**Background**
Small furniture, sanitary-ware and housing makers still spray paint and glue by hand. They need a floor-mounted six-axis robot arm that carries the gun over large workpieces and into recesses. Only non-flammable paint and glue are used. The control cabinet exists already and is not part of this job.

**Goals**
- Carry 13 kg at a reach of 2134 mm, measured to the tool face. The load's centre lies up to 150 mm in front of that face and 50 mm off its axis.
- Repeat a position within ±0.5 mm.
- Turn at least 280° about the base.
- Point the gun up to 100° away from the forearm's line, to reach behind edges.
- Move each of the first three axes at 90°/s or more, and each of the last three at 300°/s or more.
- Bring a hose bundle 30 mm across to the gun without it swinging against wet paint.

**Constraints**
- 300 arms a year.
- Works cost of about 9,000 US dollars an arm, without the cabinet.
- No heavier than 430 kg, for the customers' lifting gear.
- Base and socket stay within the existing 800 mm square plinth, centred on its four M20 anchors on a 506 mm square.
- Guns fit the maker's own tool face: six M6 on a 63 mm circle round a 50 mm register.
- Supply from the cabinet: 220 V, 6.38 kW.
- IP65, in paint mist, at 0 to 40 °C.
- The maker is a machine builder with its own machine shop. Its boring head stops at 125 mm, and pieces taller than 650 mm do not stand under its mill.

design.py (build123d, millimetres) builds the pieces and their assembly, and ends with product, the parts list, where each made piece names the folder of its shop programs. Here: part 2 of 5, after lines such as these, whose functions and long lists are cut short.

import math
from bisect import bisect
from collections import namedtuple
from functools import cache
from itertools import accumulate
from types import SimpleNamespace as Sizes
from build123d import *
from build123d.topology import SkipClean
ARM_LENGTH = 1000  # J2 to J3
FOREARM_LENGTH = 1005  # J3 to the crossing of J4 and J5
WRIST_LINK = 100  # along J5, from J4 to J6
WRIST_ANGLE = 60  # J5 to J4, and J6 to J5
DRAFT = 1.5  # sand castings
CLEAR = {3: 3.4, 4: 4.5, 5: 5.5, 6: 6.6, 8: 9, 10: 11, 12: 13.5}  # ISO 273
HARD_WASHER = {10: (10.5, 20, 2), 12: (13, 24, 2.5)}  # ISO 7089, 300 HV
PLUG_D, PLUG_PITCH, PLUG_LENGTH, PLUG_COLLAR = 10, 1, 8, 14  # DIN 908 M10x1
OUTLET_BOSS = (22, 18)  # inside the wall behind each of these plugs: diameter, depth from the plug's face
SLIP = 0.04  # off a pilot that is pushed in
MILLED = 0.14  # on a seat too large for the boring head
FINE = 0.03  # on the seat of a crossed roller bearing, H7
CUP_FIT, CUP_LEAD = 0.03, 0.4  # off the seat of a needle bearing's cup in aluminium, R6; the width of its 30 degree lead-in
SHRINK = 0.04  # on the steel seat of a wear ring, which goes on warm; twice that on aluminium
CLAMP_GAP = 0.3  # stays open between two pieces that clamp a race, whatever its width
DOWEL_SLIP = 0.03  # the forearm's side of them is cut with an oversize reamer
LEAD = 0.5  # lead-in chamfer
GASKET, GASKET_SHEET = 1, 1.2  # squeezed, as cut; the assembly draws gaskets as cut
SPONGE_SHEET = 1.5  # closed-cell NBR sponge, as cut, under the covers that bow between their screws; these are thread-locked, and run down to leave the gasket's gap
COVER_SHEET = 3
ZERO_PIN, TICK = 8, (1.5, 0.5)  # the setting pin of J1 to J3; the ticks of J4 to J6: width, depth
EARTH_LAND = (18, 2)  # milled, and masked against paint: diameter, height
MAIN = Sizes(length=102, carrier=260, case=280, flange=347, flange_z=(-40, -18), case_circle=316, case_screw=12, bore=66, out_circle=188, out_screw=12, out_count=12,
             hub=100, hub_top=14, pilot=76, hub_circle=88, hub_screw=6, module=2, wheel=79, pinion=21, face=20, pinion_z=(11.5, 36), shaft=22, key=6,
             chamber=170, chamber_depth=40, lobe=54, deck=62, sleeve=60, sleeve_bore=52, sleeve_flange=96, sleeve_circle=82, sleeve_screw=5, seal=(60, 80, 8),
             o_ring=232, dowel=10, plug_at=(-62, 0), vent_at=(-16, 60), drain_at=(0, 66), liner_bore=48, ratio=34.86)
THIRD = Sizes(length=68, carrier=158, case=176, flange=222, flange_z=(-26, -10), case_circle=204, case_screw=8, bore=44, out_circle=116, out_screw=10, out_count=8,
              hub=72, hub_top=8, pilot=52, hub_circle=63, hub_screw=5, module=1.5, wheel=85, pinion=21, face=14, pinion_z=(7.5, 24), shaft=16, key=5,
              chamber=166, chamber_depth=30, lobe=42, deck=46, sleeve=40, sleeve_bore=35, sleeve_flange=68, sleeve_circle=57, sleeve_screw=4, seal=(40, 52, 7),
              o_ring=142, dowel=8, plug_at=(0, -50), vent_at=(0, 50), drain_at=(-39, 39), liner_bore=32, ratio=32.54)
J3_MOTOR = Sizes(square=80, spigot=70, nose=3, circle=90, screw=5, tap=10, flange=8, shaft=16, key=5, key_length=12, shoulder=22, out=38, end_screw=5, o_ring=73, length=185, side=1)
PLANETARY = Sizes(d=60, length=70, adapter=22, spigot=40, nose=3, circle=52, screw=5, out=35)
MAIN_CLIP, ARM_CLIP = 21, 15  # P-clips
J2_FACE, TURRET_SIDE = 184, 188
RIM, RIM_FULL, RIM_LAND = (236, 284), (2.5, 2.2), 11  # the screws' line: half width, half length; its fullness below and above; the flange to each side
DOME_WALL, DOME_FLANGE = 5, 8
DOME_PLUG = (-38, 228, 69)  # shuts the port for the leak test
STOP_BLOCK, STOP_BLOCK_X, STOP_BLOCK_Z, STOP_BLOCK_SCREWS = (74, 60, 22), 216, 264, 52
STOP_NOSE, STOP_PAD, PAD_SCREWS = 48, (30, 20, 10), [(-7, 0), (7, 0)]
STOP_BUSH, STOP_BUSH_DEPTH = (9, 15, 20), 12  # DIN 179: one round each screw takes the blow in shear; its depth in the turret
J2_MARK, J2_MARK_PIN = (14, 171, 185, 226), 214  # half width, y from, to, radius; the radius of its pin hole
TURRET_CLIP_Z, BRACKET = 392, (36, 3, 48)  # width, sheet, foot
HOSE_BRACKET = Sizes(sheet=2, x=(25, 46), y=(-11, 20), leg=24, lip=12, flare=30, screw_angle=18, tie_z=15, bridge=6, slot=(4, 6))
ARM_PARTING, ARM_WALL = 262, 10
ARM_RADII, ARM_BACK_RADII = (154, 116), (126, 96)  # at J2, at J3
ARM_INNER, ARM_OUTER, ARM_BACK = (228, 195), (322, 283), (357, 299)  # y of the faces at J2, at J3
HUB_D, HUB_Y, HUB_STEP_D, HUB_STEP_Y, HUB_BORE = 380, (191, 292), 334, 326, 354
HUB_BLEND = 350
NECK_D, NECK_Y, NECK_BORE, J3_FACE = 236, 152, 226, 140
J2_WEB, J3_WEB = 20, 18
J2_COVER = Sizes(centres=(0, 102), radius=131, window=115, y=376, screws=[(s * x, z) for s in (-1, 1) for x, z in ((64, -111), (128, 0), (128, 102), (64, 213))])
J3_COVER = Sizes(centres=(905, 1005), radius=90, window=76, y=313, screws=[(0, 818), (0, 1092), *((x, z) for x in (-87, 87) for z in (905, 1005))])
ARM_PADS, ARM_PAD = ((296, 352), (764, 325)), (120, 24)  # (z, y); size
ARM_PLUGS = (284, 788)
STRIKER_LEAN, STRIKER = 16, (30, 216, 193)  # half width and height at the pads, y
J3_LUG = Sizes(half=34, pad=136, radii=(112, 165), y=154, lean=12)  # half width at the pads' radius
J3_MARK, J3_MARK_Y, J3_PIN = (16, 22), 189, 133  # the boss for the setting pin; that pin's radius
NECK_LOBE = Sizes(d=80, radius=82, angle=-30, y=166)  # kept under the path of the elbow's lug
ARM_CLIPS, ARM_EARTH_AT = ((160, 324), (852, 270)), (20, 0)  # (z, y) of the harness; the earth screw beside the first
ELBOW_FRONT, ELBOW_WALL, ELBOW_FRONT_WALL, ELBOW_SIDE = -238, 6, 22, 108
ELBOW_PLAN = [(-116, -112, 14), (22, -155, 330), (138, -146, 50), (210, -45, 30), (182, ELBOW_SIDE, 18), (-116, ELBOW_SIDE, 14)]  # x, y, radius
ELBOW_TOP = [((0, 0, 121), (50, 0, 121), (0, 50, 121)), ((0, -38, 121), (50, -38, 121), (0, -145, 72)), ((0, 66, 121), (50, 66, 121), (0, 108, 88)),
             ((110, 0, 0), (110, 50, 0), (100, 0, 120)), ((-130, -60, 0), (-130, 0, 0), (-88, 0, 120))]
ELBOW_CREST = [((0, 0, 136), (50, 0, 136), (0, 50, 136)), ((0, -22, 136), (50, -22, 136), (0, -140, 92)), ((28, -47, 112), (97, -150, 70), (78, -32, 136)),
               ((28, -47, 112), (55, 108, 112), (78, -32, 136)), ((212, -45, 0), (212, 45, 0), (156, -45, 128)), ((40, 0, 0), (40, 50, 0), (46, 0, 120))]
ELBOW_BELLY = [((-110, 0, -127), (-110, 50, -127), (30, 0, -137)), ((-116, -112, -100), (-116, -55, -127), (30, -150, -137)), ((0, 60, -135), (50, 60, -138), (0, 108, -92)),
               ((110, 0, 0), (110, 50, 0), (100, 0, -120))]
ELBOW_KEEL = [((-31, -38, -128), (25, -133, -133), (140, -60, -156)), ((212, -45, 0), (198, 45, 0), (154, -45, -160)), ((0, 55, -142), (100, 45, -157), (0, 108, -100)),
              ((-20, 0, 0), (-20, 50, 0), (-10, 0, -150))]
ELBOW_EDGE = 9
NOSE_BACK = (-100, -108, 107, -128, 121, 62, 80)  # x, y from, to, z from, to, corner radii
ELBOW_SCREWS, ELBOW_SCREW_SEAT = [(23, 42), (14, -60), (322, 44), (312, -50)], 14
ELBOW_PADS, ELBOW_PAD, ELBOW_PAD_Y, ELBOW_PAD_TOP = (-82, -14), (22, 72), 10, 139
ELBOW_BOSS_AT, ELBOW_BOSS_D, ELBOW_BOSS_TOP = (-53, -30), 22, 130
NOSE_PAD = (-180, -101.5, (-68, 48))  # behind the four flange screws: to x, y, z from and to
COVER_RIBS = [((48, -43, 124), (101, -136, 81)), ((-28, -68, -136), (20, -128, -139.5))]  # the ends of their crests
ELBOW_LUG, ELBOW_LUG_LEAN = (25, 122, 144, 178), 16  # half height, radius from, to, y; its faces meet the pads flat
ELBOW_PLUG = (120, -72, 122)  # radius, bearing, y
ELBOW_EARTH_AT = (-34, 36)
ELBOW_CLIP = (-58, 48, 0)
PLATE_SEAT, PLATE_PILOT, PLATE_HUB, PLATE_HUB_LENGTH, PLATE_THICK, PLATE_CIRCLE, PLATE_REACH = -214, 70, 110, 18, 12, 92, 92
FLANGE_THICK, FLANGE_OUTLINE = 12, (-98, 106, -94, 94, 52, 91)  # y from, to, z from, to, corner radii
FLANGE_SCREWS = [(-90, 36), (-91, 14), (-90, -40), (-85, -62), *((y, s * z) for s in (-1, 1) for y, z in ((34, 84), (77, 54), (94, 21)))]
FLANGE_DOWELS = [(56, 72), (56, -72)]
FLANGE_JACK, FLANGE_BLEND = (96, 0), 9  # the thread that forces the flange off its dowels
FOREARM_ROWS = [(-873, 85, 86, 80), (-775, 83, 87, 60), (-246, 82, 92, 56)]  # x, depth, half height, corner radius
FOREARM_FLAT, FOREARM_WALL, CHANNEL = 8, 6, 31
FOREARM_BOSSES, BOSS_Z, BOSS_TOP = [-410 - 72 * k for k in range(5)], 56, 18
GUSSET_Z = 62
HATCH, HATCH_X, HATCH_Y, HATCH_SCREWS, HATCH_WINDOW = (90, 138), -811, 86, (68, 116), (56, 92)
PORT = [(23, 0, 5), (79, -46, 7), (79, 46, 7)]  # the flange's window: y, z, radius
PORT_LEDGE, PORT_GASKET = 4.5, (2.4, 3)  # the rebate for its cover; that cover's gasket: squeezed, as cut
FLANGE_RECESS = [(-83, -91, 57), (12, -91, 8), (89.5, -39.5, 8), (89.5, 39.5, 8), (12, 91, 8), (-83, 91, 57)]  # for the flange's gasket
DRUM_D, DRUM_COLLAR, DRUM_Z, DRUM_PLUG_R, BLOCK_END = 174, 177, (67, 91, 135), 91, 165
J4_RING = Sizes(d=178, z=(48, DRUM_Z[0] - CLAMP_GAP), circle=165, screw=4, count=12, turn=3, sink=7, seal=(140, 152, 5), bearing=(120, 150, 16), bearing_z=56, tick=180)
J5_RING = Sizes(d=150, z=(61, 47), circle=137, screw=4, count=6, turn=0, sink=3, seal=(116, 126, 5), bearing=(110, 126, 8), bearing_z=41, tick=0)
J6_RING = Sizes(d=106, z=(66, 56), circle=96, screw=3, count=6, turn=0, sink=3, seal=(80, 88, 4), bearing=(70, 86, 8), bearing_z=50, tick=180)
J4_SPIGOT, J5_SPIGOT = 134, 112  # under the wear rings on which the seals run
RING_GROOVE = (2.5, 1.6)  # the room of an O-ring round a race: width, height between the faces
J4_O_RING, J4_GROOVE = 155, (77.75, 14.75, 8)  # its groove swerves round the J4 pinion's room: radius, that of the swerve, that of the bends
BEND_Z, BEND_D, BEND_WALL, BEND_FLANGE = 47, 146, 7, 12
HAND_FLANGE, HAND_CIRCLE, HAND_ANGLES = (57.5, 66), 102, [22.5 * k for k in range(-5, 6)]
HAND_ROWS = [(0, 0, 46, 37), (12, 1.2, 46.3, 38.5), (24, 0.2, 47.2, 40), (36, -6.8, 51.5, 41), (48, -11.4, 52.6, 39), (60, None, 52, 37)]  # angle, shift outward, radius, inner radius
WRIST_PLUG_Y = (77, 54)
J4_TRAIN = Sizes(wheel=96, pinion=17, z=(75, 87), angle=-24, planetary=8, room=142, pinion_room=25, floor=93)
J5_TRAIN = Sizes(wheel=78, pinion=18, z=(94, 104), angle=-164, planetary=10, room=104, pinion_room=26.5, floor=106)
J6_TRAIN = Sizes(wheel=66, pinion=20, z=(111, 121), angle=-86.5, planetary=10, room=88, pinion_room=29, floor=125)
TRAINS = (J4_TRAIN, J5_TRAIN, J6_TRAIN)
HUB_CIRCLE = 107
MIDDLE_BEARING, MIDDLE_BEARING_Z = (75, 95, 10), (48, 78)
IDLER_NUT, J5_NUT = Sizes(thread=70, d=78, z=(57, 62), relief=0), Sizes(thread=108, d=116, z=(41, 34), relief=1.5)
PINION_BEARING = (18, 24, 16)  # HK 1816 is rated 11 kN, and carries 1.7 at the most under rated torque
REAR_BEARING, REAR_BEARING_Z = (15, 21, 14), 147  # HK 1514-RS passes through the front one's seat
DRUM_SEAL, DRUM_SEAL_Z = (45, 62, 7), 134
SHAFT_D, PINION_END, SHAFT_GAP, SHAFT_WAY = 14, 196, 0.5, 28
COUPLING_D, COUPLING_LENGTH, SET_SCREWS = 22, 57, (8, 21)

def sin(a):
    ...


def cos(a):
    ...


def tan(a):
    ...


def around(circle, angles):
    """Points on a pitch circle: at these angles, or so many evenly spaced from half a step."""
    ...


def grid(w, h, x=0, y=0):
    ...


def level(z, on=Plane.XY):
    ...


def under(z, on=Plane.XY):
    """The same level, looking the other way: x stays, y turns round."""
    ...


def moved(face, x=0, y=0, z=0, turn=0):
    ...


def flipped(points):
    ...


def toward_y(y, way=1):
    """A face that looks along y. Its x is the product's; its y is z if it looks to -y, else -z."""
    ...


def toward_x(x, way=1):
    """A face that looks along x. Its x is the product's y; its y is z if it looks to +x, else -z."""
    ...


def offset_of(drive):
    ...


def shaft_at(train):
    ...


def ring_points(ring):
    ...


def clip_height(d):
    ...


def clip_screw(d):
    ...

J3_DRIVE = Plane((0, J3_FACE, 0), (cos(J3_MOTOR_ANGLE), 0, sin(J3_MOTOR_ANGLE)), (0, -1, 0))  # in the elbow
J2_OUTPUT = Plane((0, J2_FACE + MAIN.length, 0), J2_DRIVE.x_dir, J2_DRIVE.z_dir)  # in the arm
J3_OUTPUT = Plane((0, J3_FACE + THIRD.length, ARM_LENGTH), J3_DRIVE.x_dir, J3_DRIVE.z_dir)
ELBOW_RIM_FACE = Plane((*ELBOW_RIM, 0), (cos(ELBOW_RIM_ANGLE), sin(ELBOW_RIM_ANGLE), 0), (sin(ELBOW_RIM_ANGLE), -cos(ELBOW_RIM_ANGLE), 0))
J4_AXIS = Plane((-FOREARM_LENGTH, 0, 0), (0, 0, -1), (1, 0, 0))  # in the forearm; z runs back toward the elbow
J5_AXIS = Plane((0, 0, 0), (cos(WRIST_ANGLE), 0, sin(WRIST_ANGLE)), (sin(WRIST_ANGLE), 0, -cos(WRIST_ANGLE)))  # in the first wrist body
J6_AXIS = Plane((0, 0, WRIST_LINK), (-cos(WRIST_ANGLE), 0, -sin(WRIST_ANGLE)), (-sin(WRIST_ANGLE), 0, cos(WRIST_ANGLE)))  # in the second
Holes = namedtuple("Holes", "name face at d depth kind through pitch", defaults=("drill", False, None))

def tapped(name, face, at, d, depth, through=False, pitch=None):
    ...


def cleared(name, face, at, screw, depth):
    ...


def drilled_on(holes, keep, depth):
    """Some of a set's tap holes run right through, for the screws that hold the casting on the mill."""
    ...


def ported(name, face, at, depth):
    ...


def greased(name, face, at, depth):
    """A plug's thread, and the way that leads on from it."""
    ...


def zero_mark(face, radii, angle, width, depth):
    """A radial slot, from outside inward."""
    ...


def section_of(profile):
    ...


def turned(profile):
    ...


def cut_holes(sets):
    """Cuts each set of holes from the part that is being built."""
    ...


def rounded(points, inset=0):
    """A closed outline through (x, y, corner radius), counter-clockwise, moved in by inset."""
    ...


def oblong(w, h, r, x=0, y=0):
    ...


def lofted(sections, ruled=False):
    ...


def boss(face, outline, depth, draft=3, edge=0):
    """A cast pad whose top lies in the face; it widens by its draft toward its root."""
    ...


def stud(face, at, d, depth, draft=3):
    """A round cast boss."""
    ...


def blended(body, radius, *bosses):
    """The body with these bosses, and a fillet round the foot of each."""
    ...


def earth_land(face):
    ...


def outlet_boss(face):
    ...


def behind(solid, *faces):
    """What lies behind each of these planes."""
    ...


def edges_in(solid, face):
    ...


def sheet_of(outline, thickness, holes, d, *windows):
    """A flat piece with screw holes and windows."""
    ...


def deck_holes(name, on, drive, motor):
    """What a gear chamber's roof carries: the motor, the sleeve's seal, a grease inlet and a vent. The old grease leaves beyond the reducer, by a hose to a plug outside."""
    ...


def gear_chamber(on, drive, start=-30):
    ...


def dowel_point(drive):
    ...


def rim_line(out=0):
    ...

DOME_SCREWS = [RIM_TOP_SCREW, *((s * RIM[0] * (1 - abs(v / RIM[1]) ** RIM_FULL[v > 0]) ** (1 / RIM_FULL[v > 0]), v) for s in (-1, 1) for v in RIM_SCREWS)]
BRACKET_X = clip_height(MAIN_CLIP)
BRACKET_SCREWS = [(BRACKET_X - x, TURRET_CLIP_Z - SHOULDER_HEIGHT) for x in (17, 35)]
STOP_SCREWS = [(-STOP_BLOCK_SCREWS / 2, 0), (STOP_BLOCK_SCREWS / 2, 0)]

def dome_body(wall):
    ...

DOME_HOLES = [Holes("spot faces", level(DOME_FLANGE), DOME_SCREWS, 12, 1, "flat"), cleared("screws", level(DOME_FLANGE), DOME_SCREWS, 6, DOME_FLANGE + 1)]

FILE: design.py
DOME_PLUG_FACE = Plane(DOME_PLUG)
DOME_PLUG_HOLES = [Holes("plug face", level(2, DOME_PLUG_FACE), [(0, 0)], 15, 2, "flat"), ported("test port", DOME_PLUG_FACE, [(0, 0)], 22)]


def dome_skin():
    return dome_body(0).fuse(stud(level(2, DOME_PLUG_FACE), (0, 0), 19, 24, 5))


def make_dome():
    with BuildPart() as dome:
        add(lofted([(Plane.XY, rim_line(RIM_LAND)), (level(DOME_FLANGE - 2), rim_line(RIM_LAND - 0.3)), (level(DOME_FLANGE), rim_line(RIM_LAND - 2))], True))
        add(dome_skin())
        add(dome_body(DOME_WALL), mode=Mode.SUBTRACT)
        cut_holes(DOME_HOLES + DOME_PLUG_HOLES)
    return dome.part


def make_dome_gasket():
    return sheet_of(rim_line(RIM_LAND - 0.5), GASKET_SHEET, DOME_SCREWS, CLEAR[6], rim_line(-RIM_LAND))


STOP_PAD_FACES = [Plane((s * STOP_NOSE / 2, 28 - STOP_BLOCK[1], STOP_BLOCK[2] / 2), (0, 1, 0), (s, 0, 0)) for s in (-1, 1)]
STOP_BLOCK_HOLES = [Holes("counterbores", level(STOP_BLOCK[2]), STOP_SCREWS, 15, 7, "flat"), cleared("screws", level(STOP_BLOCK[2]), STOP_SCREWS, 8, STOP_BLOCK[2] + 1)]
STOP_BLOCK_BACK_HOLES = [Holes("bushes", under(0), STOP_SCREWS, STOP_BUSH[1] + FINE, STOP_BUSH[2] - STOP_BUSH_DEPTH + 0.5, "cup")]
STOP_BLOCK_SIDE_HOLES = [tapped("pads", face, PAD_SCREWS, 4, 10) for face in STOP_PAD_FACES]


def stop_block_outline():
    w, n, low = STOP_BLOCK[0] / 2, STOP_NOSE / 2, 12 - STOP_BLOCK[1]
    return rounded([(-n, low, 2), (n, low, 2), (n, -12, 4.5), (w, -12, 2), (w, 12, 4), (-w, 12, 4), (-w, -12, 2), (-n, -12, 4.5)])


def make_stop_block():
    with BuildPart() as block:
        extrude(Face(stop_block_outline()), STOP_BLOCK[2], dir=(0, 0, 1))
        cut_holes(STOP_BLOCK_HOLES + STOP_BLOCK_BACK_HOLES + STOP_BLOCK_SIDE_HOLES)
    return block.part


PAD_SEAT = 3  # the screws' heads lie nearly 5 under the pad's face


def make_stop_pad():
    pocket = turned([(0, 0), (CLEAR[4], 0), (CLEAR[4] + 0.2, PAD_SEAT), (8, PAD_SEAT), (8.6, STOP_PAD[2]), (0, STOP_PAD[2])])
    with BuildPart() as pad:
        with BuildSketch():
            RectangleRounded(*STOP_PAD[:2], 3)
        extrude(amount=STOP_PAD[2], taper=3)
        with Locations(*PAD_SCREWS):
            add(pocket, mode=Mode.SUBTRACT)
    return pad.part


BRACKET_REACH = J2_FACE - MAIN.deck  # from the J2 deck to the J1 axis


def make_harness_bracket():
    w, t, foot = BRACKET
    with BuildPart() as bracket:
        with BuildSketch(Plane.XZ):
            add(Face(rounded([(-foot, 0, 0), (t, 0, 2 * t), (t, BRACKET_REACH + 8, 0), (0, BRACKET_REACH + 8, 0), (0, t, t), (-foot, t, 0)])))
        extrude(amount=w / 2, both=True)
        cut_holes([cleared("foot", level(t), [(x - BRACKET_X, 0) for x, _ in BRACKET_SCREWS], 6, t), cleared("clip", toward_x(t), [(0, BRACKET_REACH - clip_screw(MAIN_CLIP))], 6, t)])
    return bracket.part


HOSE_BRACKET_SCREW = around(MAIN.sleeve_circle, [HOSE_BRACKET.screw_angle])
TIE_SLOTS = [s * (HOSE_BRACKET.bridge + HOSE_BRACKET.slot[0]) / 2 for s in (-1, 1)]


def make_hose_bracket():  # its lip turns the cut edge away from the hose
    t, leg, flare, (x0, x1), (y0, y1) = HOSE_BRACKET.sheet, HOSE_BRACKET.leg, HOSE_BRACKET.flare, HOSE_BRACKET.x, HOSE_BRACKET.y
    x, z = x0 + HOSE_BRACKET.lip * sin(flare), leg + HOSE_BRACKET.lip * cos(flare)
    lip = [(x0 + t, leg - t * tan(flare / 2), t), (x + t * cos(flare), z - t * sin(flare), 0), (x, z, 0), (x0, leg, 2 * t)]
    with BuildPart() as bracket:
        with BuildSketch(Plane.XZ.offset(-y1)):
            add(Face(rounded([(x0, 0, 2 * t), (x1, 0, 0), (x1, t, 0), (x0 + t, t, t), *lip])))
        extrude(amount=y1 - y0)
        with BuildSketch(toward_x(x0)):
            with Locations(*((y, HOSE_BRACKET.tie_z) for y in TIE_SLOTS)):
                RectangleRounded(*HOSE_BRACKET.slot, 1)
        extrude(amount=t, mode=Mode.SUBTRACT)
        cut_holes([cleared("screw", level(t), HOSE_BRACKET_SCREW, MAIN.sleeve_screw, t)])
    return bracket.part


# ================================================================ upper arm
def link_outline(radii, centres=(0, ARM_LENGTH)):
    (r0, r1), (z0, z1) = radii, centres
    lean = math.degrees(math.asin((r0 - r1) / (z1 - z0)))
    a, b, c, d = ((s * r * cos(lean), z + r * sin(lean)) for s, r, z in ((-1, r0, z0), (1, r0, z0), (1, r1, z1), (-1, r1, z1)))
    return Wire([Edge.make_three_point_arc(a, (0, z0 - r0), b), Edge.make_line(b, c), Edge.make_three_point_arc(c, (0, z1 + r1), d), Edge.make_line(d, a)])


def arm_layer(radii, ys, edge, wall=0, draft=2):
    """From the parting to one of the arm's leaning faces."""
    way, reach = math.copysign(1, ys[0] - ARM_PARTING), 120
    solid = lofted([(toward_y(ARM_PARTING + way * h, -1), link_outline([r - wall - h * tan(draft) for r in radii])) for h in (0, reach)], True)
    face = level(-wall, Plane((0, ys[0], 0), (1, 0, 0), (0, way * ARM_LENGTH, way * (ys[0] - ys[1]))))
    solid = behind(solid, face)
    return solid.fillet(max(edge - wall, 4), edges_in(solid, face))


def hub_blend(d, ends):
    """The shoulders that lead from a step of the J2 hub into the arm's sides."""
    def outline(inset):
        r, w, f = d / 2 - 1 - inset, ARM_RADII[0] - 11 - inset, HUB_BLEND + inset
        a = math.degrees(math.acos((w + f) / (r + f)))
        z = (r + f) * sin(a)
        sides = [Edge.make_three_point_arc(*((s * (w + f - f * cos(t)), z - f * sin(t)) for t in (a, a / 2, 0))) for s in (-1, 1)]
        return Wire([Edge.make_three_point_arc((-r * cos(a), r * sin(a)), (0, -r), (r * cos(a), r * sin(a))), sides[1], Edge.make_three_point_arc((w, z), (0, z + w), (-w, z)), sides[0]])

    solid = lofted([(toward_y(v, -1), outline(abs(v - ARM_PARTING) * tan(2))) for v in (ends[0], ARM_PARTING, ends[1])], True)
    return solid.fillet(18, [e for y in ends for e in edges_in(solid, toward_y(y))])


def neck_lobe(start, end, *run_out):
    """The swelling at the rear of the J3 neck, on both sides of its seam."""
    return toward_y(0) * Pos(*around(2 * NECK_LOBE.radius, [-NECK_LOBE.angle])[0]) * turned([(0, start), (NECK_LOBE.d, start), (NECK_LOBE.d, end, *run_out), (0, end)])


def cover_outline(cover):
    with BuildSketch() as outline:
        add(Face(link_outline([cover.radius] * 2, cover.centres)))
        with Locations(*cover.screws):
            Circle(7.5)
    return outline.face().outer_wire()


def cover_window(cover):
    return link_outline([cover.window] * 2, cover.centres)


def clip_land(more=0):
    return oblong(36 + more, 20, 8, more / 2 - 7)


def arm_plug_face(z):
    return Plane((-(ARM_RADII[0] + (ARM_RADII[1] - ARM_RADII[0]) * z / ARM_LENGTH) - 3, ARM_PARTING, z), (0, 1, 0), (-1, 0, 0))


def output_holes(name, on, drive, web):
    """Where the arm takes a reducer's carrier."""
    return [Holes(f"{name} pilot", level(4, on), [(0, 0)], drive.carrier + MILLED, 4, "seat"), Holes(f"{name} sleeve room", on, [(0, 0)], drive.sleeve_flange + 4, web + 3, "bore"),
            cleared(f"{name} screws", on, around(drive.out_circle, drive.out_count), drive.out_screw, web + 3), Holes(f"{name} dowel", on, dowel_point(drive), drive.dowel, 11, "ream"),
            Holes(f"{name} grease outlet", on, flipped([drive.drain_at]), PLUG_COLLAR + 2, web + 3, "drill", True)]


J2_PAD_FACES = [Plane(Pos(s * STRIKER[0], STRIKER[2], STRIKER[1]) * Rot(0, s * STRIKER_LEAN, 0) * Plane((s * 11 * tan(2), 11, 0), (0, 0, 1), (s * cos(2), -sin(2), 0)).location) for s in (-1, 1)]
J3_PAD_FACES = [Plane(Pos(s * J3_LUG.half, J3_LUG.y, ARM_LENGTH - J3_LUG.pad) * Rot(0, -s * J3_LUG.lean, 0) * Plane((s * 13 * tan(2), 13, 0), (0, 0, 1), (s * cos(2), -sin(2), 0)).location) for s in (-1, 1)]
ARM_CLIP_FACES = [Plane((clip_screw(ARM_CLIP), y - clip_height(ARM_CLIP), z), (1, 0, 0), (0, 1, 0)) for z, y in ARM_CLIPS]

ARM_INNER_HOLES = [*output_holes("J2", J2_OUTPUT, MAIN, J2_WEB), Holes("J3 flange room", toward_y(NECK_Y, -1), [(0, ARM_LENGTH)], NECK_BORE, 26, "bore"), *output_holes("J3", J3_OUTPUT, THIRD, J3_WEB),
                   zero_mark(moved(toward_y(J3_MARK_Y - J3_MARK[0] / 2 - 1, -1), 0, ARM_LENGTH), (J3_PIN + 6, J3_PIN), 180, ZERO_PIN, J3_MARK[0] + 2)]
ARM_OUTER_HOLES = [*(tapped("cover", toward_y(c.y), flipped(c.screws), 6, 14) for c in (J2_COVER, J3_COVER)),
                   *(Holes("spot faces", under(-web - 2, on), around(d.out_circle, d.out_count), HARD_WASHER[d.out_screw][1] + 2, 2, "flat")
                     for on, d, web in ((J2_OUTPUT, MAIN, J2_WEB), (J3_OUTPUT, THIRD, J3_WEB))),
                   *(tapped("equipment pads", toward_y(y), [(x, -z) for x in (-48, 48)], 6, 12) for z, y in ARM_PADS)]
ARM_JIG_HOLES = [*(tapped("clips", face, [(0, 0)], 6, 13) for face in ARM_CLIP_FACES), tapped("earth", ARM_CLIP_FACES[0], [ARM_EARTH_AT], 6, 13), *(tapped("stop pads", face, PAD_SCREWS, 4, 10) for face in J2_PAD_FACES + J3_PAD_FACES),
                 *(ported("grease outlets", arm_plug_face(z), [(0, 0)], OUTLET_BOSS[1] + 1) for z in ARM_PLUGS), Holes("J2 zero pin", toward_y(STRIKER[2], -1), [(0, J2_MARK_PIN)], ZERO_PIN, 14, "ream")]


@cache
def arm_skin():
    along_y = toward_y(0)
    hub = turned([(0, HUB_Y[0]), (HUB_D - 4, HUB_Y[0]), (HUB_D, ARM_PARTING), (HUB_D - 2, HUB_Y[1]), (0, HUB_Y[1])])
    step = turned([(0, ARM_PARTING), (HUB_STEP_D + 6, ARM_PARTING), (HUB_STEP_D, HUB_STEP_Y), (0, HUB_STEP_Y)])
    back = blended(arm_layer(ARM_BACK_RADII, ARM_BACK, 12, draft=5), 4, *(boss(toward_y(y), oblong(*ARM_PAD, 11.5, 0, -z), 18, 5, 2) for z, y in ARM_PADS))
    with BuildPart() as arm:
        add([arm_layer(ARM_RADII, ARM_INNER, 18), arm_layer(ARM_RADII, ARM_OUTER, 15), back])
        add(along_y * hub.fillet(20, edges_in(hub, level(HUB_Y[1]))))
        add(hub_blend(HUB_D, (ARM_INNER[0] + 3, HUB_Y[1] - 2)))
        add(along_y * step.fillet(20, edges_in(step, level(HUB_STEP_Y))))
        add(hub_blend(HUB_STEP_D + 4, (ARM_INNER[0] + 8, HUB_STEP_Y - 8)))
        add(Pos(0, 0, ARM_LENGTH) * (along_y * turned([(0, NECK_Y), (NECK_D - 1, NECK_Y), (NECK_D + 3, ARM_PARTING), (NECK_D - 12, ARM_PARTING + 8), (0, ARM_PARTING + 8)])))
        for cover in (J2_COVER, J3_COVER):
            add(lofted([(toward_y(y, -1), link_outline([cover.radius + (cover.y - y) * tan(3)] * 2, cover.centres)) for y in (ARM_PARTING + 12, cover.y)], True))
            add([stud(toward_y(cover.y), p, 15, cover.y - ARM_PARTING - 14, 4) for p in flipped(cover.screws)])
        add(boss(toward_y(STRIKER[2], -1), [(s * (STRIKER[0] + up * tan(STRIKER_LEAN)), STRIKER[1] + up, 3) for s, up in ((-1, -34), (1, -34), (1, 18), (-1, 18))], 39, 2))  # J2 hard stop
        add(boss(toward_y(J3_LUG.y, -1), [(s * (J3_LUG.half + (J3_LUG.radii[k] - J3_LUG.pad) * tan(J3_LUG.lean)), ARM_LENGTH - J3_LUG.radii[k], 3) for s, k in ((-1, 1), (1, 1), (1, 0), (-1, 0))], 50, 2))  # J3 hard stop
        add(boss(toward_x(-J3_PIN, -1), oblong(*J3_MARK, 3, J3_MARK_Y, -ARM_LENGTH), 18, 3, 1.5))  # J3 zero mark
        add(Pos(0, 0, ARM_LENGTH) * neck_lobe(NECK_Y, NECK_LOBE.y, 5))
        add([arm_plug_face(z) * turned([(0, 0), (16, 0), (22, -0.5), (30, -6), (0, -6)]) for z in ARM_PLUGS])
    return arm.part


def arm_pockets():
    """The cast rooms round the two reducers."""
    j2, j3 = J2_OUTPUT.origin.Y - 4, J3_OUTPUT.origin.Y - 4
    return [toward_y(0) * turned([(0, HUB_Y[0] - 30), (HUB_BORE + 3, HUB_Y[0] - 30), (HUB_BORE, ARM_PARTING), (MAIN.case + 30, j2), (0, j2)]),
            Pos(0, 0, ARM_LENGTH) * (toward_y(0) * turned([(0, NECK_Y - 30), (NECK_BORE - 4, NECK_Y - 30), (NECK_BORE - 5, NECK_Y + 24), (NECK_BORE - 26, NECK_Y + 24), (THIRD.case + 12, j3), (0, j3)]))]


@cache
def arm_room():
    j2, j3 = J2_OUTPUT.origin.Y + J2_WEB + 2, J3_OUTPUT.origin.Y + J3_WEB + 2
    with BuildPart() as room:
        add([arm_layer(ARM_RADII, ARM_INNER, 18, ARM_WALL), arm_layer(ARM_RADII, ARM_OUTER, 15, ARM_WALL), arm_layer(ARM_BACK_RADII, ARM_BACK, 12, ARM_WALL, 5)])
        for cover, floor in ((J2_COVER, j2 - 20), (J3_COVER, j3 + 10)):
            extrude(toward_y(floor, -1) * Face(cover_window(cover)), cover.y + 30 - floor, dir=(0, 1, 0))
        add(toward_y(0) * turned([(0, 200), (HUB_D - 2, 200), (HUB_D - 6, ARM_PARTING + 8), (MAIN.case + 20, j2 - 10), (MAIN.carrier, j2), (0, j2)]), mode=Mode.SUBTRACT)
        add(Pos(0, 0, ARM_LENGTH) * (toward_y(0) * turned([(0, 190), (NECK_D + 10, 190), (NECK_D - 10, j3 - 12), (THIRD.carrier + 10, j3), (0, j3)])), mode=Mode.SUBTRACT)
        add([boss(face, clip_land(more), depth) for face, more, depth in zip(ARM_CLIP_FACES, (ARM_EARTH_AT[0], 0), (50, 56))], mode=Mode.SUBTRACT)
        add(stud(toward_y(J3_COVER.y - 22, -1), J3_COVER.screws[0], 16, 14, 8), mode=Mode.SUBTRACT)
        add([outlet_boss(arm_plug_face(z)) for z in ARM_PLUGS], mode=Mode.SUBTRACT)
    return room.part.solids().sort_by(SortBy.VOLUME)[-1]


def make_upper_arm():
    with BuildPart() as arm:
        add(arm_skin())
        add(arm_room(), mode=Mode.SUBTRACT)
        add(arm_pockets(), mode=Mode.SUBTRACT)
        cut_holes(ARM_INNER_HOLES + ARM_OUTER_HOLES + ARM_JIG_HOLES)
    return arm.part


def make_j2_cover():
    return sheet_of(cover_outline(J2_COVER), COVER_SHEET, J2_COVER.screws, CLEAR[6])


def make_j2_gasket():
    return sheet_of(cover_outline(J2_COVER), SPONGE_SHEET, J2_COVER.screws, CLEAR[6], cover_window(J2_COVER))


def make_j3_cover():
    return sheet_of(cover_outline(J3_COVER), COVER_SHEET, J3_COVER.screws, CLEAR[6])


def make_j3_gasket():
    return sheet_of(cover_outline(J3_COVER), SPONGE_SHEET, J3_COVER.screws, CLEAR[6], cover_window(J3_COVER))


# ================================================================ elbow
def nose_outline(y0, y1, z0, z1, near, far, inset=0):
    """Across the forearm's root: nearly flat on the cover's side, round on the arm's; every side leans by the draft."""
    k = tan(DRAFT)
    return rounded([(y0, 0, 0), (y0 - k * z0, z0 - k * y0, near), (0, z0, 0), (y1 + k * z0, z0 + k * y1, far), (y1, 0, 0), (y1 - k * z1, z1 - k * y1, far), (0, z1, 0), (y0 + k * z1, z1 + k * y0, near)], inset)


def elbow_block(facets, way, wall):
    """One of the elbow's four faceted quarters, above or below the parting."""
    solid = lofted([(level(way * h), rounded(ELBOW_PLAN, wall + h * tan(1.2))) for h in (0, 180)], True)
    for a, b, c in facets:
        normal = (Vector(b) - Vector(a)).cross(Vector(c) - Vector(a))
        solid = behind(solid, level(-wall, Plane(a, z_dir=normal * math.copysign(1, normal.dot(Vector(a) - Vector(75, 0, 40 * way))))))
    parting = edges_in(solid, Plane.XY)
    sharp = [e for e in solid.edges() if e not in parting and len(n := [f.normal_at(e @ 0.5) for f in solid.faces() if e in f.edges()]) == 2 and n[0].get_angle(n[1]) > 3]
    return solid.fillet(ELBOW_EDGE - wall, sharp) if not wall else solid


@cache
def elbow_body(wall):
    with BuildPart() as body:
        for facets, way in ((ELBOW_TOP, 1), (ELBOW_CREST, 1), (ELBOW_BELLY, -1), (ELBOW_KEEL, -1)):
            add(elbow_block(facets, way, wall))
        x, *back = NOSE_BACK
        add(lofted([(toward_x(ELBOW_FRONT), nose_outline(*FLANGE_OUTLINE, wall)), (toward_x(x - 18), nose_outline(*back, wall + 1)), (toward_x(x + 30), nose_outline(*back, wall + 4))], True))
    return body.part


J3_SEAT = J3_FACE - THIRD.flange_z[1]
ELBOW_FACE = under(FOREARM_LENGTH + ELBOW_FRONT, J4_AXIS)
ELBOW_CLIP_FACE = Plane((ELBOW_CLIP[0], ELBOW_CLIP[1] + clip_height(ARM_CLIP), ELBOW_CLIP[2] - clip_screw(ARM_CLIP)), (0, 0, -1), (0, -1, 0))
ELBOW_EARTH = moved(J3_DRIVE, *ELBOW_EARTH_AT, THIRD.deck + EARTH_LAND[1], 180)
ELBOW_PLUG_FACE = Plane(Rot(0, -ELBOW_PLUG[1], 0) * moved(toward_x(ELBOW_PLUG[0]), ELBOW_PLUG[2]).location)
PLATE_SCREWS, PLATE_DOWEL = around(PLATE_CIRCLE, (-124, -32, 48, 90, 132)), around(PLATE_CIRCLE, [69])
PLATE_SCREW_SEAT, PLATE_CORNER = 10, 11
ELBOW_FRONT_HOLES = [Holes("plate pilot", ELBOW_FACE, [(0, 0)], PLATE_PILOT, 27, "seat"), Holes("shaft ways", ELBOW_FACE, flipped([shaft_at(t) for t in TRAINS]), SHAFT_WAY, 27, "bore"),
                     Holes("plate screw heads", ELBOW_FACE, flipped(PLATE_SCREWS), 11, PLATE_SCREW_SEAT, "flat"), cleared("plate screws", ELBOW_FACE, flipped(PLATE_SCREWS), 6, 27),
                     Holes("plate dowel", ELBOW_FACE, flipped(PLATE_DOWEL), 6, 27, "ream", True),
                     tapped("forearm", toward_x(ELBOW_FRONT, -1), flipped(FLANGE_SCREWS), 6, 15), Holes("forearm dowels", toward_x(ELBOW_FRONT, -1), FLANGE_DOWELS, 6, 10, "ream")]
ELBOW_SIDE_HOLES = [Holes("reducer seat", under(THIRD.flange_z[1], J3_DRIVE), [(0, 0)], THIRD.case + MILLED, 2 - THIRD.flange_z[1], "seat"),
                    tapped("reducer", under(THIRD.flange_z[1], J3_DRIVE), around(THIRD.case_circle, 12), THIRD.case_screw, 20)]
ELBOW_HOLD_DOWN = drilled_on(ELBOW_SIDE_HOLES[1], (1, 4, 7, 10), 58)
ELBOW_DECK_HOLES = [Holes("pinion room", level(THIRD.deck, J3_DRIVE), [(offset_of(THIRD), 0)], THIRD.lobe, THIRD.deck - 1, "bore"),  # ends short of the case's O-ring
                    *deck_holes("J3", J3_DRIVE, THIRD, J3_MOTOR)]
ELBOW_RIM_HOLES = [tapped("cover", ELBOW_RIM_FACE, ELBOW_SCREWS, 6, 13)]
ELBOW_JIG_HOLES = [tapped("clip", ELBOW_CLIP_FACE, [(0, 0)], 6, 13), tapped("earth", ELBOW_EARTH, [(0, 0)], 6, 10),
                   tapped("equipment pads", level(ELBOW_PAD_TOP), [(x, ELBOW_PAD_Y + y) for x in ELBOW_PADS for y in (-25, 25)], 8, 14),
                   Holes("J3 zero pin", toward_y(ELBOW_LUG[3]), [(-J3_PIN, 0)], ZERO_PIN, 12, "ream"), *greased("J3 grease inlet", ELBOW_PLUG_FACE, [(0, 0)], ELBOW_PLUG[0] - THIRD.chamber / 2 + 1)]
ELBOW_COVER_HOLES = [Holes("screw wells", level(90, ELBOW_RIM_FACE), ELBOW_SCREWS, 12, 90 - ELBOW_SCREW_SEAT, "flat"), cleared("screws", under(GASKET, ELBOW_RIM_FACE), flipped(ELBOW_SCREWS), 6, ELBOW_SCREW_SEAT)]
WELL_NOTCHES = Holes("notches", level(90, ELBOW_RIM_FACE), [(u + 8, z) for u, z in ELBOW_SCREWS[2:]], 14, 42, "flat")  # take the feather edge off the two long wells


@cache
def elbow_room():
    with BuildPart() as room:
        add(behind(elbow_body(ELBOW_WALL), toward_x(ELBOW_FRONT + ELBOW_FRONT_WALL, -1)))
        add(stud(toward_x(PLATE_SEAT), (0, 0), PLATE_HUB, 8, 10), mode=Mode.SUBTRACT)
        add(stud(level(THIRD.deck, J3_DRIVE), (0, 0), THIRD.chamber - 30, 16, 30), mode=Mode.SUBTRACT)
        add(boss(level(THIRD.deck, J3_DRIVE), oblong(J3_MOTOR.square + 6, J3_MOTOR.square + 6, 12, offset_of(THIRD)), 16, 20), mode=Mode.SUBTRACT)
        add([boss(ELBOW_CLIP_FACE, clip_land(), 46), earth_land(ELBOW_EARTH)], mode=Mode.SUBTRACT)
        for u, z in ELBOW_SCREWS:  # the screws' bosses run out to the nearer wall
            add(boss(level(88, ELBOW_RIM_FACE), oblong(90, 20, 9.5, u + math.copysign(35, u - 100), z), 108, 0), mode=Mode.SUBTRACT)
    return room.part.solids().sort_by(SortBy.VOLUME)[-1]


def cover_rib(start, end):
    along, middle = Vector(end) - Vector(start), (Vector(end) + Vector(start)) / 2
    return boss(Plane(middle, along, along.cross(Vector(0, 0, middle.Z)).cross(along)), oblong(along.length, 4, 1.5), 9, 28)


@cache
def elbow_skin():
    h, r0, r1, y = ELBOW_LUG
    with BuildPart() as elbow:
        add(elbow_body(0))
        add(toward_y(0) * turned([(0, 60), (NECK_D - 12, 60), (NECK_D, ELBOW_SIDE - 10), (NECK_D, J3_SEAT), (0, J3_SEAT)]))
        add([neck_lobe(ELBOW_SIDE - 30, J3_SEAT), stud(ELBOW_PLUG_FACE, (0, 0), 17, 6, 25)])
        add([boss(level(ELBOW_PAD_TOP), oblong(*ELBOW_PAD, 10.5, x, ELBOW_PAD_Y), 24, 3, 1.5) for x in ELBOW_PADS])
        add([stud(level(ELBOW_BOSS_TOP), ELBOW_BOSS_AT, ELBOW_BOSS_D, 14), *(cover_rib(*ends) for ends in COVER_RIBS)])
        x, side, (low, high) = NOSE_PAD
        add(lofted([(level(z), rounded(oblong(x - ELBOW_FRONT - 1, 20, 3, (x + ELBOW_FRONT + 1) / 2, side + 10), abs(z) * tan(1.2))) for z in (low, 0, high)], True))
        lug = [(-r1, 80, 3), (-100, 80, 3), (-100, J3_SEAT - 4, 2), (-r0 - 2, J3_SEAT - 4, 2), (-r0 - 2, y, 3), (-r1, y, 3)]  # J3 hard stop
        faces = [Plane((-r1, 0, s * h), z_dir=(sin(ELBOW_LUG_LEAN), 0, s * cos(ELBOW_LUG_LEAN))) for s in (-1, 1)]
        add(behind(lofted([(level(z), rounded(lug, abs(z) * tan(2))) for z in (-h - 1, 0, h + 1)], True), *faces))
    return elbow.part


@cache
def elbow_shell():
    with BuildPart() as shell:
        add(elbow_skin())
        add(elbow_room(), mode=Mode.SUBTRACT)
    return shell.part


def make_elbow_housing():
    with BuildPart() as housing:
        add(behind(elbow_shell(), ELBOW_RIM_FACE))
        add(gear_chamber(J3_DRIVE, THIRD), mode=Mode.SUBTRACT)
        cut_holes(ELBOW_FRONT_HOLES + ELBOW_SIDE_HOLES + ELBOW_DECK_HOLES + ELBOW_RIM_HOLES + ELBOW_JIG_HOLES + [ELBOW_HOLD_DOWN])
    return housing.part


def make_elbow_cover():
    with BuildPart() as cover:
        add(behind(elbow_shell(), under(GASKET, ELBOW_RIM_FACE)))
        cut_holes([*ELBOW_COVER_HOLES, WELL_NOTCHES])
    return cover.part


@cache
def elbow_rim():
    return ELBOW_RIM_FACE.to_local_coords((elbow_shell() & Face.make_rect(1000, 1000, ELBOW_RIM_FACE)).face())


def make_elbow_gasket():
    rim = elbow_rim()
    return sheet_of(rim.outer_wire(), GASKET_SHEET, ELBOW_SCREWS, CLEAR[6], *rim.inner_wires())


PLATE_BACK = PLATE_HUB_LENGTH + PLATE_THICK
GEARBOX_SCREWS = [(u + x, v + y) for u, v in map(shaft_at, TRAINS) for x, y in around(PLANETARY.circle, 4)]
PLATE_FRONT_HOLES = [Holes("middle", under(-5), [(0, 0)], 40, PLATE_BACK + 6, "bore"), Holes("shaft ways", under(0), flipped([shaft_at(t) for t in TRAINS]), SHAFT_WAY, PLATE_BACK + 1, "bore"),
                     Holes("gearbox screw heads", under(-5), flipped(GEARBOX_SCREWS), 9.5, PLATE_HUB_LENGTH + 9, "flat"), cleared("gearbox screws", under(PLATE_HUB_LENGTH + 4), flipped(GEARBOX_SCREWS), 5, PLATE_THICK - 3),
                     tapped("fixing", under(0), flipped(PLATE_SCREWS), 6, 13), Holes("dowel", under(0), flipped(PLATE_DOWEL), 6, 9, "ream")]
PLATE_BACK_HOLES = [Holes("gearbox seats", level(PLATE_BACK), [shaft_at(t) for t in TRAINS], PLANETARY.spigot, PLANETARY.nose + 1, "seat")]


def motor_plate_outline():
    with BuildSketch() as outline:
        Circle(PLATE_HUB / 2 + 2 + PLATE_CORNER)
        with Locations(*map(shaft_at, TRAINS)):
            Circle(PLANETARY.d / 2 + 2 + PLATE_CORNER)
        Rectangle(2 * (PLATE_REACH + PLATE_CORNER), 400, mode=Mode.INTERSECT)
    return outline.face().outer_wire().offset_2d(-PLATE_CORNER)


def make_motor_plate():
    with BuildPart() as plate:
        revolve(section_of([(0, -5), (PLATE_PILOT - SLIP, -5, LEAD), (PLATE_PILOT - SLIP, 0), (PLATE_HUB, 0), (PLATE_HUB, PLATE_HUB_LENGTH), (0, PLATE_HUB_LENGTH)]), Axis.Z)
        extrude(level(PLATE_HUB_LENGTH) * Face(motor_plate_outline()), PLATE_THICK, dir=(0, 0, 1))
        cut_holes(PLATE_FRONT_HOLES + PLATE_BACK_HOLES)
    return plate.part


# ================================================================ forearm
HATCH_FACE = Plane((HATCH_X, -HATCH_Y, 0), (1, 0, 0), (0, -1, 0))
FLANGE_SEAT = toward_x(ELBOW_FRONT - FLANGE_THICK, -1)
DRUM_FLOOR = J6_TRAIN.floor
DRUM_FACE, DRUM_FLOOR_FACE = under(DRUM_Z[0], J4_AXIS), under(DRUM_FLOOR, J4_AXIS)
DRUM_PLUG_FACES = [Plane((DRUM_Z[1] - FOREARM_LENGTH, 0, s * DRUM_PLUG_R), (1, 0, 0), (0, 0, s)) for s in (-1, 1)]
J4_SEAT_DEPTH = J4_RING.bearing_z + J4_RING.bearing[2] - DRUM_Z[0]
GEAR_ROOMS = [Holes(f"J{k} gear's room", under(top, J4_AXIS), [(0, 0)], t.room, t.floor - top, "bore") for k, t, top in zip((4, 5, 6), TRAINS, (DRUM_Z[0], J4_TRAIN.floor, J5_TRAIN.floor))]
PINION_ROOMS = [Holes(f"J{k} pinion's room", DRUM_FACE, flipped([shaft_at(t)]), t.pinion_room, t.floor - DRUM_Z[0], "bore") for k, t in enumerate(TRAINS, 4)]


def pinion_bore(name, train):
    """Each cup goes in from the front, over a lead-in and against a shoulder."""
    shoulder, (journal, cup, width) = train.floor + PINION_BEARING[2], REAR_BEARING
    steps = (("way", train.floor, BLOCK_END + 1, journal + 2, "drill"), ("front cup", train.floor, shoulder, PINION_BEARING[1] - CUP_FIT, "cup"),
             ("relief", shoulder, REAR_BEARING_Z - 1, cup + 1, "flat"), ("rear cup", REAR_BEARING_Z - 1, REAR_BEARING_Z + width, cup - CUP_FIT, "cup"))
    return [Holes(f"{name} pinion's {step}", under(start, J4_AXIS), flipped([shaft_at(train)]), d, end - start, kind, kind == "drill") for step, start, end, d, kind in steps]


PINION_BORES = [h for like in zip(*(pinion_bore(f"J{k}", t) for k, t in enumerate(TRAINS, 4))) for h in like]
FOREARM_FRONT_HOLES = [*GEAR_ROOMS, Holes("hose way", DRUM_FLOOR_FACE, [(0, 0)], DRUM_SEAL[0] + 5, 14, "bore"), Holes("seal seat", DRUM_FLOOR_FACE, [(0, 0)], DRUM_SEAL[1], DRUM_SEAL_Z - DRUM_FLOOR, "seat"),
                       Holes("J4 bearing seat", DRUM_FACE, [(0, 0)], J4_RING.bearing[1] + FINE, J4_SEAT_DEPTH, "seat")]
FOREARM_REAR_HOLES = [Holes("flange", toward_x(ELBOW_FRONT), FLANGE_SCREWS, 7, FLANGE_THICK + 4, "drill", True), Holes("dowels", toward_x(ELBOW_FRONT), FLANGE_DOWELS, 6 + DOWEL_SLIP, 7, "ream")]
FOREARM_JACK_HOLE = tapped("forcing screw", toward_x(ELBOW_FRONT), [FLANGE_JACK], 6, FLANGE_THICK + 3, True)
FOREARM_HATCH_HOLES = [tapped("hatch", HATCH_FACE, grid(*HATCH_SCREWS), 5, 9.5)]
FOREARM_SPOT_FACES = Holes("spot faces", level(5, FLANGE_SEAT), flipped(FLANGE_SCREWS), 10.6, 5, "flat")
FOREARM_JIG_HOLES = [tapped("J4 ring", DRUM_FACE, flipped(ring_points(J4_RING)), 4, 10), *(h for face in DRUM_PLUG_FACES for h in greased("grease port", face, [(0, 0)], DRUM_PLUG_R - J5_TRAIN.room / 2 + 1)),
                     tapped("hose clips", toward_y(BOSS_TOP), [(x, z) for x in FOREARM_BOSSES for z in (-BOSS_Z, BOSS_Z)], 6, 9.5)]
RECESS_FLOOR, PORT_FLOOR = toward_x(ELBOW_FRONT - GASKET), toward_x(ELBOW_FRONT - COVER_SHEET - PORT_GASKET[0])


def forearm_beam(wall):
    """A D with its flat side toward the upper arm, less the open channel for the paint hoses."""
    k = tan(DRAFT)
    section = lambda depth, h, r: rounded([(-depth, k * depth - h, r), (0, -h, 0), (FOREARM_FLAT, 1 - h, 7), (FOREARM_FLAT, h - 1, 7), (0, h, 0), (-depth, h - k * depth, r)] if not wall else
                                          [(-depth, k * depth - h, r), (FOREARM_FLAT, -h, 10), (FOREARM_FLAT, h, 10), (-depth, h - k * depth, r)], wall)
    return lofted([(toward_x(x), section(*row)) for x, *row in FOREARM_ROWS], True).cut(forearm_channel(wall))


def forearm_channel(wall):
    outline = rounded([(-CHANNEL, 6 - CHANNEL, 27), (FOREARM_FLAT + 0.5, -CHANNEL - 3, 7), (FOREARM_FLAT + 1, -60, 0), (60, -60, 0), (60, 60, 0), (FOREARM_FLAT + 1, 60, 0), (FOREARM_FLAT + 0.5, CHANNEL + 3, 7), (-CHANNEL, CHANNEL - 6, 27)] if not wall else
                      [(-CHANNEL, 6 - CHANNEL, 27), (30, -CHANNEL - 8, 0), (30, CHANNEL + 8, 0), (-CHANNEL, CHANNEL - 6, 27)], -wall)
    return lofted([(toward_x(x), outline) for x in (-FOREARM_LENGTH, 0)], True)

def gusset(root, length, height, z):
    """A rib from an end flange down to the flat, thinner toward its crest."""
    rib = lofted([(toward_y(y, -1), rounded(oblong(abs(length) * f + 10, t, t / 2 - 0.5, root + length * f / 2, z))) for y, f, t in ((FOREARM_FLAT - 2, 1, 12), (height, 0.03, 7))], True)
    return blended(boss(toward_y(FOREARM_FLAT - 0.1), oblong(abs(length) + 50, 24, 0, root + length / 2 + math.copysign(14, length), -z), 3, 0), 4, rib)


def flange_cove():
    """The blend round the beam's root."""
    _, depth, h, r = FOREARM_ROWS[-1]
    half = [(-depth, depth * tan(DRAFT) - h, r), (FOREARM_FLAT, 1 - h, 7), (FOREARM_FLAT, -CHANNEL - 3, 7), (-CHANNEL, 6 - CHANNEL, 27)]
    outline = half + [(y, -z, radius) for y, z, radius in half[::-1]]
    return lofted([(toward_x(ELBOW_FRONT - FLANGE_THICK - 0.5 - FLANGE_BLEND * (1 - cos(a))), rounded(outline, 0.5 - FLANGE_BLEND * (1 - sin(a)))) for a in (10, 35, 60, 85)])


@cache
def forearm_skin():
    z0, z1, z2 = DRUM_Z
    flange = lofted([(toward_x(x), nose_outline(*FLANGE_OUTLINE)) for x in (ELBOW_FRONT, ELBOW_FRONT - 30)], True)
    plate = behind(boss(toward_x(ELBOW_FRONT + 1), oblong(300, 300, 0), 30, 0), *(Plane((ELBOW_FRONT - FLANGE_THICK - 3.5, 0, 0), z_dir=(-1, s * tan(DRAFT), 0)) for s in (-1, 1)))
    drum = J4_AXIS * turned([(0, z0), (DRUM_COLLAR, z0), (DRUM_COLLAR, z1), (DRUM_D, z1 + 2), (DRUM_D, z2 + 10), (0, z2 + 10)])
    with BuildPart() as forearm:
        add(blended(forearm_beam(0), 3, *(stud(toward_y(BOSS_TOP), (x, z), 15, 12, 14) for x in FOREARM_BOSSES for z in (-BOSS_Z, BOSS_Z))))
        add(plate.fuse(flange_cove()) & flange)
        add(behind(drum, *(Plane((z2 + 2 - FOREARM_LENGTH, 0, 0), z_dir=(1, s * tan(DRAFT), 0)) for s in (-1, 1))))
        add(boss(HATCH_FACE, oblong(HATCH[0] + 2, HATCH[1] + 2, 12), 50))
        for s in (-1, 1):
            add([gusset(ELBOW_FRONT - FLANGE_THICK, -125, 62, s * GUSSET_Z), gusset(z2 - FOREARM_LENGTH, 85, 52, s * (GUSSET_Z - 6))])
        add([stud(face, (0, 0), 22, 7, 20) for face in DRUM_PLUG_FACES])
    return forearm.part


@cache
def forearm_room():
    room = behind(forearm_beam(FOREARM_WALL), under(BLOCK_END, J4_AXIS))
    with BuildPart() as whole:
        add(room)
        extrude(room.faces().sort_by(Axis.X)[-1], 40, dir=(1, 0, 0))
        add(boss(level(20, HATCH_FACE), oblong(*HATCH_WINDOW, 12), 52, 0))
        add(stud(under(BLOCK_END, J4_AXIS), flipped([shaft_at(J4_TRAIN)])[0], SHAFT_WAY, 2 * COUPLING_LENGTH, 0))  # room round the J4 line's coupling
    return whole.part


def j4_groove_line(out=0):
    """In the drum's face, between the bearing's seat and the ring's screws."""
    (radius, swerve, bend), pinion = J4_GROOVE, Vector(Vector(shaft_at(J4_TRAIN)).length, 0)
    along = (pinion.X**2 + (radius + bend) ** 2 - (swerve + bend) ** 2) / 2 / pinion.X
    centre = Vector(along, math.sqrt((radius + bend) ** 2 - along**2))
    a, c = centre.normalized() * (radius + out), pinion + (centre - pinion).normalized() * (swerve + out)
    left = [(p.X, p.Y) for p in (a, centre + ((a + c) / 2 - centre).normalized() * (bend - out), c)]
    right = flipped(left)
    arcs = [(right[0], (-radius - out, 0), left[0]), left, (left[2], (pinion.X + swerve + out, 0), right[2]), right[::-1]]
    return Wire([Edge.make_three_point_arc(*arc) for arc in arcs]).rotate(Axis.Z, J4_TRAIN.angle)


def make_forearm():
    with BuildPart() as forearm:
        add(forearm_skin())
        add(forearm_room(), mode=Mode.SUBTRACT)
        extrude(RECESS_FLOOR * Face(rounded(FLANGE_RECESS)), GASKET, dir=(1, 0, 0), mode=Mode.SUBTRACT)
        extrude(PORT_FLOOR * Face(rounded(PORT, -PORT_LEDGE)), FLANGE_THICK, dir=(1, 0, 0), mode=Mode.SUBTRACT)
        extrude(RECESS_FLOOR * Face(rounded(PORT)), FLANGE_THICK + 3, dir=(-1, 0, 0), mode=Mode.SUBTRACT)
        extrude(level(DRUM_Z[0], J4_AXIS) * Face(j4_groove_line(RING_GROOVE[0] / 2), [j4_groove_line(-RING_GROOVE[0] / 2)]), RING_GROOVE[1] - CLAMP_GAP, dir=(1, 0, 0), mode=Mode.SUBTRACT)
        cut_holes(FOREARM_FRONT_HOLES + PINION_ROOMS + PINION_BORES + FOREARM_REAR_HOLES + FOREARM_HATCH_HOLES + FOREARM_JIG_HOLES + [FOREARM_SPOT_FACES, FOREARM_JACK_HOLE])
    return forearm.part


def make_hatch():
    return sheet_of(rounded(oblong(*HATCH, 11)), COVER_SHEET, grid(*HATCH_SCREWS), CLEAR[5])


def make_hatch_gasket():
    return sheet_of(rounded(oblong(*HATCH, 11)), SPONGE_SHEET, grid(*HATCH_SCREWS), CLEAR[5], rounded(oblong(*HATCH_WINDOW, 12)))


def make_forearm_gasket():
    with BuildPart() as gasket:
        extrude(Face(rounded(FLANGE_RECESS, 0.5), [rounded(FLANGE_RECESS, 5)]), GASKET_SHEET, dir=(0, 0, 1))
    return gasket.part


def make_window_cover():
    """Lies in a rebate behind the flange's window; the elbow's face presses it onto its gasket all round."""
    with BuildPart() as cover:
        extrude(Face(rounded(PORT, 0.3 - PORT_LEDGE)), COVER_SHEET, dir=(0, 0, 1))
    return cover.part


def make_window_gasket():
    with BuildPart() as gasket:
        extrude(Face(rounded(PORT, 0.3 - PORT_LEDGE), [rounded(PORT, -0.2)]), PORT_GASKET[1], dir=(0, 0, 1))
    return gasket.part


# ================================================================ wrist bodies
BEND_PLUG_FACES = [toward_y(s * WRIST_PLUG_Y[0], s) for s in (-1, 1)]
HAND_PLUG_FACES = [Plane((-5, s * WRIST_PLUG_Y[1], WRIST_LINK + 2), (1, 0, 0), (0, s, 0)) for s in (-1, 1)]
J4_HUB_FACE, J5_HUB_FACE = MIDDLE_BEARING_Z[0], HAND_FLANGE[0]
J5_RACE = J5_RING.bearing_z + J5_RING.bearing[2]
BEND_FRONT, HAND_FRONT = J5_RING.z[1] - CLAMP_GAP, J6_RING.z[1] - CLAMP_GAP
HAND_SCREW_SEAT, HAND_NECK = HAND_FLANGE[1] - 2, HAND_CIRCLE - 8  # one step in place of a counterbore for each screw
HAND_LIP = J5_RING.z[0] + CLAMP_GAP
BEND_REAR_HOLES = [Holes("hub pilot", level(J4_RING.bearing_z), [(0, 0)], J4_RING.bearing[0], J4_RING.bearing_z - J4_HUB_FACE + CLAMP_GAP, "seat"),
                   Holes("bevel way", level(J4_HUB_FACE), [(0, 0)], 96, BEND_FLANGE + 1, "bore"),
                   tapped("hub", level(J4_HUB_FACE - CLAMP_GAP), around(HUB_CIRCLE, 8), 5, BEND_FLANGE, True), zero_mark(level(BEND_Z + 1), (BEND_D / 2 + 4, BEND_D / 2 + 1), J4_RING.tick, 4, 9)]
BEND_FRONT_HOLES = [Holes("J5 bearing seat", level(BEND_FRONT, J5_AXIS), [(0, 0)], J5_RING.bearing[1] + FINE, BEND_FRONT - J5_RING.bearing_z, "seat"), Holes("hub room", level(J5_RING.bearing_z, J5_AXIS), [(0, 0)], 120, 10, "bore"),
                    tapped("J5 ring", level(BEND_FRONT, J5_AXIS), ring_points(J5_RING), 4, 10)]
HAND_REAR_HOLES = [Holes("nut's room", under(HAND_FLANGE[0]), [(0, 0)], IDLER_NUT.d + 3, IDLER_NUT.z[1] + 1.5 - HAND_FLANGE[0], "bore"),
                   cleared("hub screws", under(HAND_FLANGE[0]), around(HAND_CIRCLE, HAND_ANGLES), 4, HAND_SCREW_SEAT + 1 - HAND_FLANGE[0]),
                   zero_mark(under(HAND_LIP - 1), (J5_RING.seal[0] / 2 + 3, J5_RING.seal[0] / 2), J5_RING.tick, 2.5, 4)]
HAND_FRONT_HOLES = [Holes("J6 bearing seat", level(HAND_FRONT, J6_AXIS), [(0, 0)], J6_RING.bearing[1] + FINE, HAND_FRONT - J6_RING.bearing_z, "seat"), Holes("bevel way", level(J6_RING.bearing_z, J6_AXIS), [(0, 0)], 80, 12, "bore"),
                    tapped("J6 ring", level(HAND_FRONT, J6_AXIS), ring_points(J6_RING), 3, 7.6)]


def plug_holes(faces, depth):
    return [h for face in faces for h in (Holes("plug face", level(2, face), [(0, 0)], 15, 2, "flat"), ported("grease port", face, [(0, 0)], depth))]


def bend_tube(d, z=BEND_Z):
    """From the J4 axis round to the J5 axis, beginning and ending z from their crossing."""
    with BuildPart() as tube:
        with BuildSketch(level(z).rotated((0, 0, 180))):
            Circle(d / 2)
        revolve(axis=Axis((z / tan(WRIST_ANGLE / 2), 0, z), (0, -1, 0)), revolution_arc=WRIST_ANGLE)
    return tube.part


@cache
def bend_skin():
    spigot = J4_SPIGOT + 2 * SHRINK
    with BuildPart() as bend:
        add(behind(bend_tube(BEND_D), level(BEND_FRONT, J5_AXIS)))
        revolve(section_of([(0, BEND_Z), (spigot, BEND_Z), (spigot, J4_RING.bearing_z, LEAD), (0, J4_RING.bearing_z)]), Axis.Z)
        add([stud(level(1, face), (0, 0), 20, 12, 25) for face in BEND_PLUG_FACES])
    return bend.part


def bend_room():
    return behind(bend_tube(BEND_D - 2 * BEND_WALL), level(J4_HUB_FACE - BEND_FLANGE), level(BEND_Z - 15, J5_AXIS))


def make_wrist_bend():
    with BuildPart() as bend:
        add(bend_skin())
        add(bend_room(), mode=Mode.SUBTRACT)
        cut_holes(BEND_REAR_HOLES + BEND_FRONT_HOLES + plug_holes(BEND_PLUG_FACES, 15))
    return bend.part


def hand_tube(inside):
    """Circles on planes that fan out from the line where the two end faces meet."""
    back, front = WRIST_LINK - HAND_FLANGE[1], J6_RING.z[1]
    pivot = (front + back * cos(WRIST_ANGLE)) / sin(WRIST_ANGLE)
    last = back * sin(WRIST_ANGLE) + pivot * cos(WRIST_ANGLE)
    rows = [(a, last if shift is None else pivot + shift, radii[inside]) for a, shift, *radii in HAND_ROWS]
    return lofted([(Plane((c * cos(a) - pivot, 0, HAND_FLANGE[1] + c * sin(a)), (-cos(a), 0, -sin(a)), (-sin(a), 0, cos(a))), Wire.make_circle(r)) for a, c, r in rows])


@cache
def hand_skin():
    spigot, lip = J5_SPIGOT - MILLED, J5_RING.seal[0]
    with BuildPart() as hand:
        add(behind(hand_tube(False), level(HAND_FRONT, J6_AXIS)))
        revolve(section_of([(0, HAND_FLANGE[0]), (spigot, HAND_FLANGE[0], LEAD), (spigot, HAND_LIP), (lip, HAND_LIP), (lip, HAND_SCREW_SEAT), (HAND_NECK, HAND_SCREW_SEAT), (HAND_NECK, HAND_FLANGE[1]), (0, HAND_FLANGE[1])]), Axis.Z)
        add([stud(level(1, face), (0, 0), 19, 14, 18) for face in HAND_PLUG_FACES])
    return hand.part


def hand_room():
    return hand_tube(True).fuse(turned([(0, 20), (2 * HAND_ROWS[0][3] + 2, 20), (2 * HAND_ROWS[0][3] + 2, HAND_FLANGE[1] + 3), (0, HAND_FLANGE[1] + 3)]))


def make_wrist_hand():
    with BuildPart() as hand:
        add(hand_skin())
        add(hand_room(), mode=Mode.SUBTRACT)
        cut_holes(HAND_REAR_HOLES + HAND_FRONT_HOLES + plug_holes(HAND_PLUG_FACES, 17))
    return hand.part
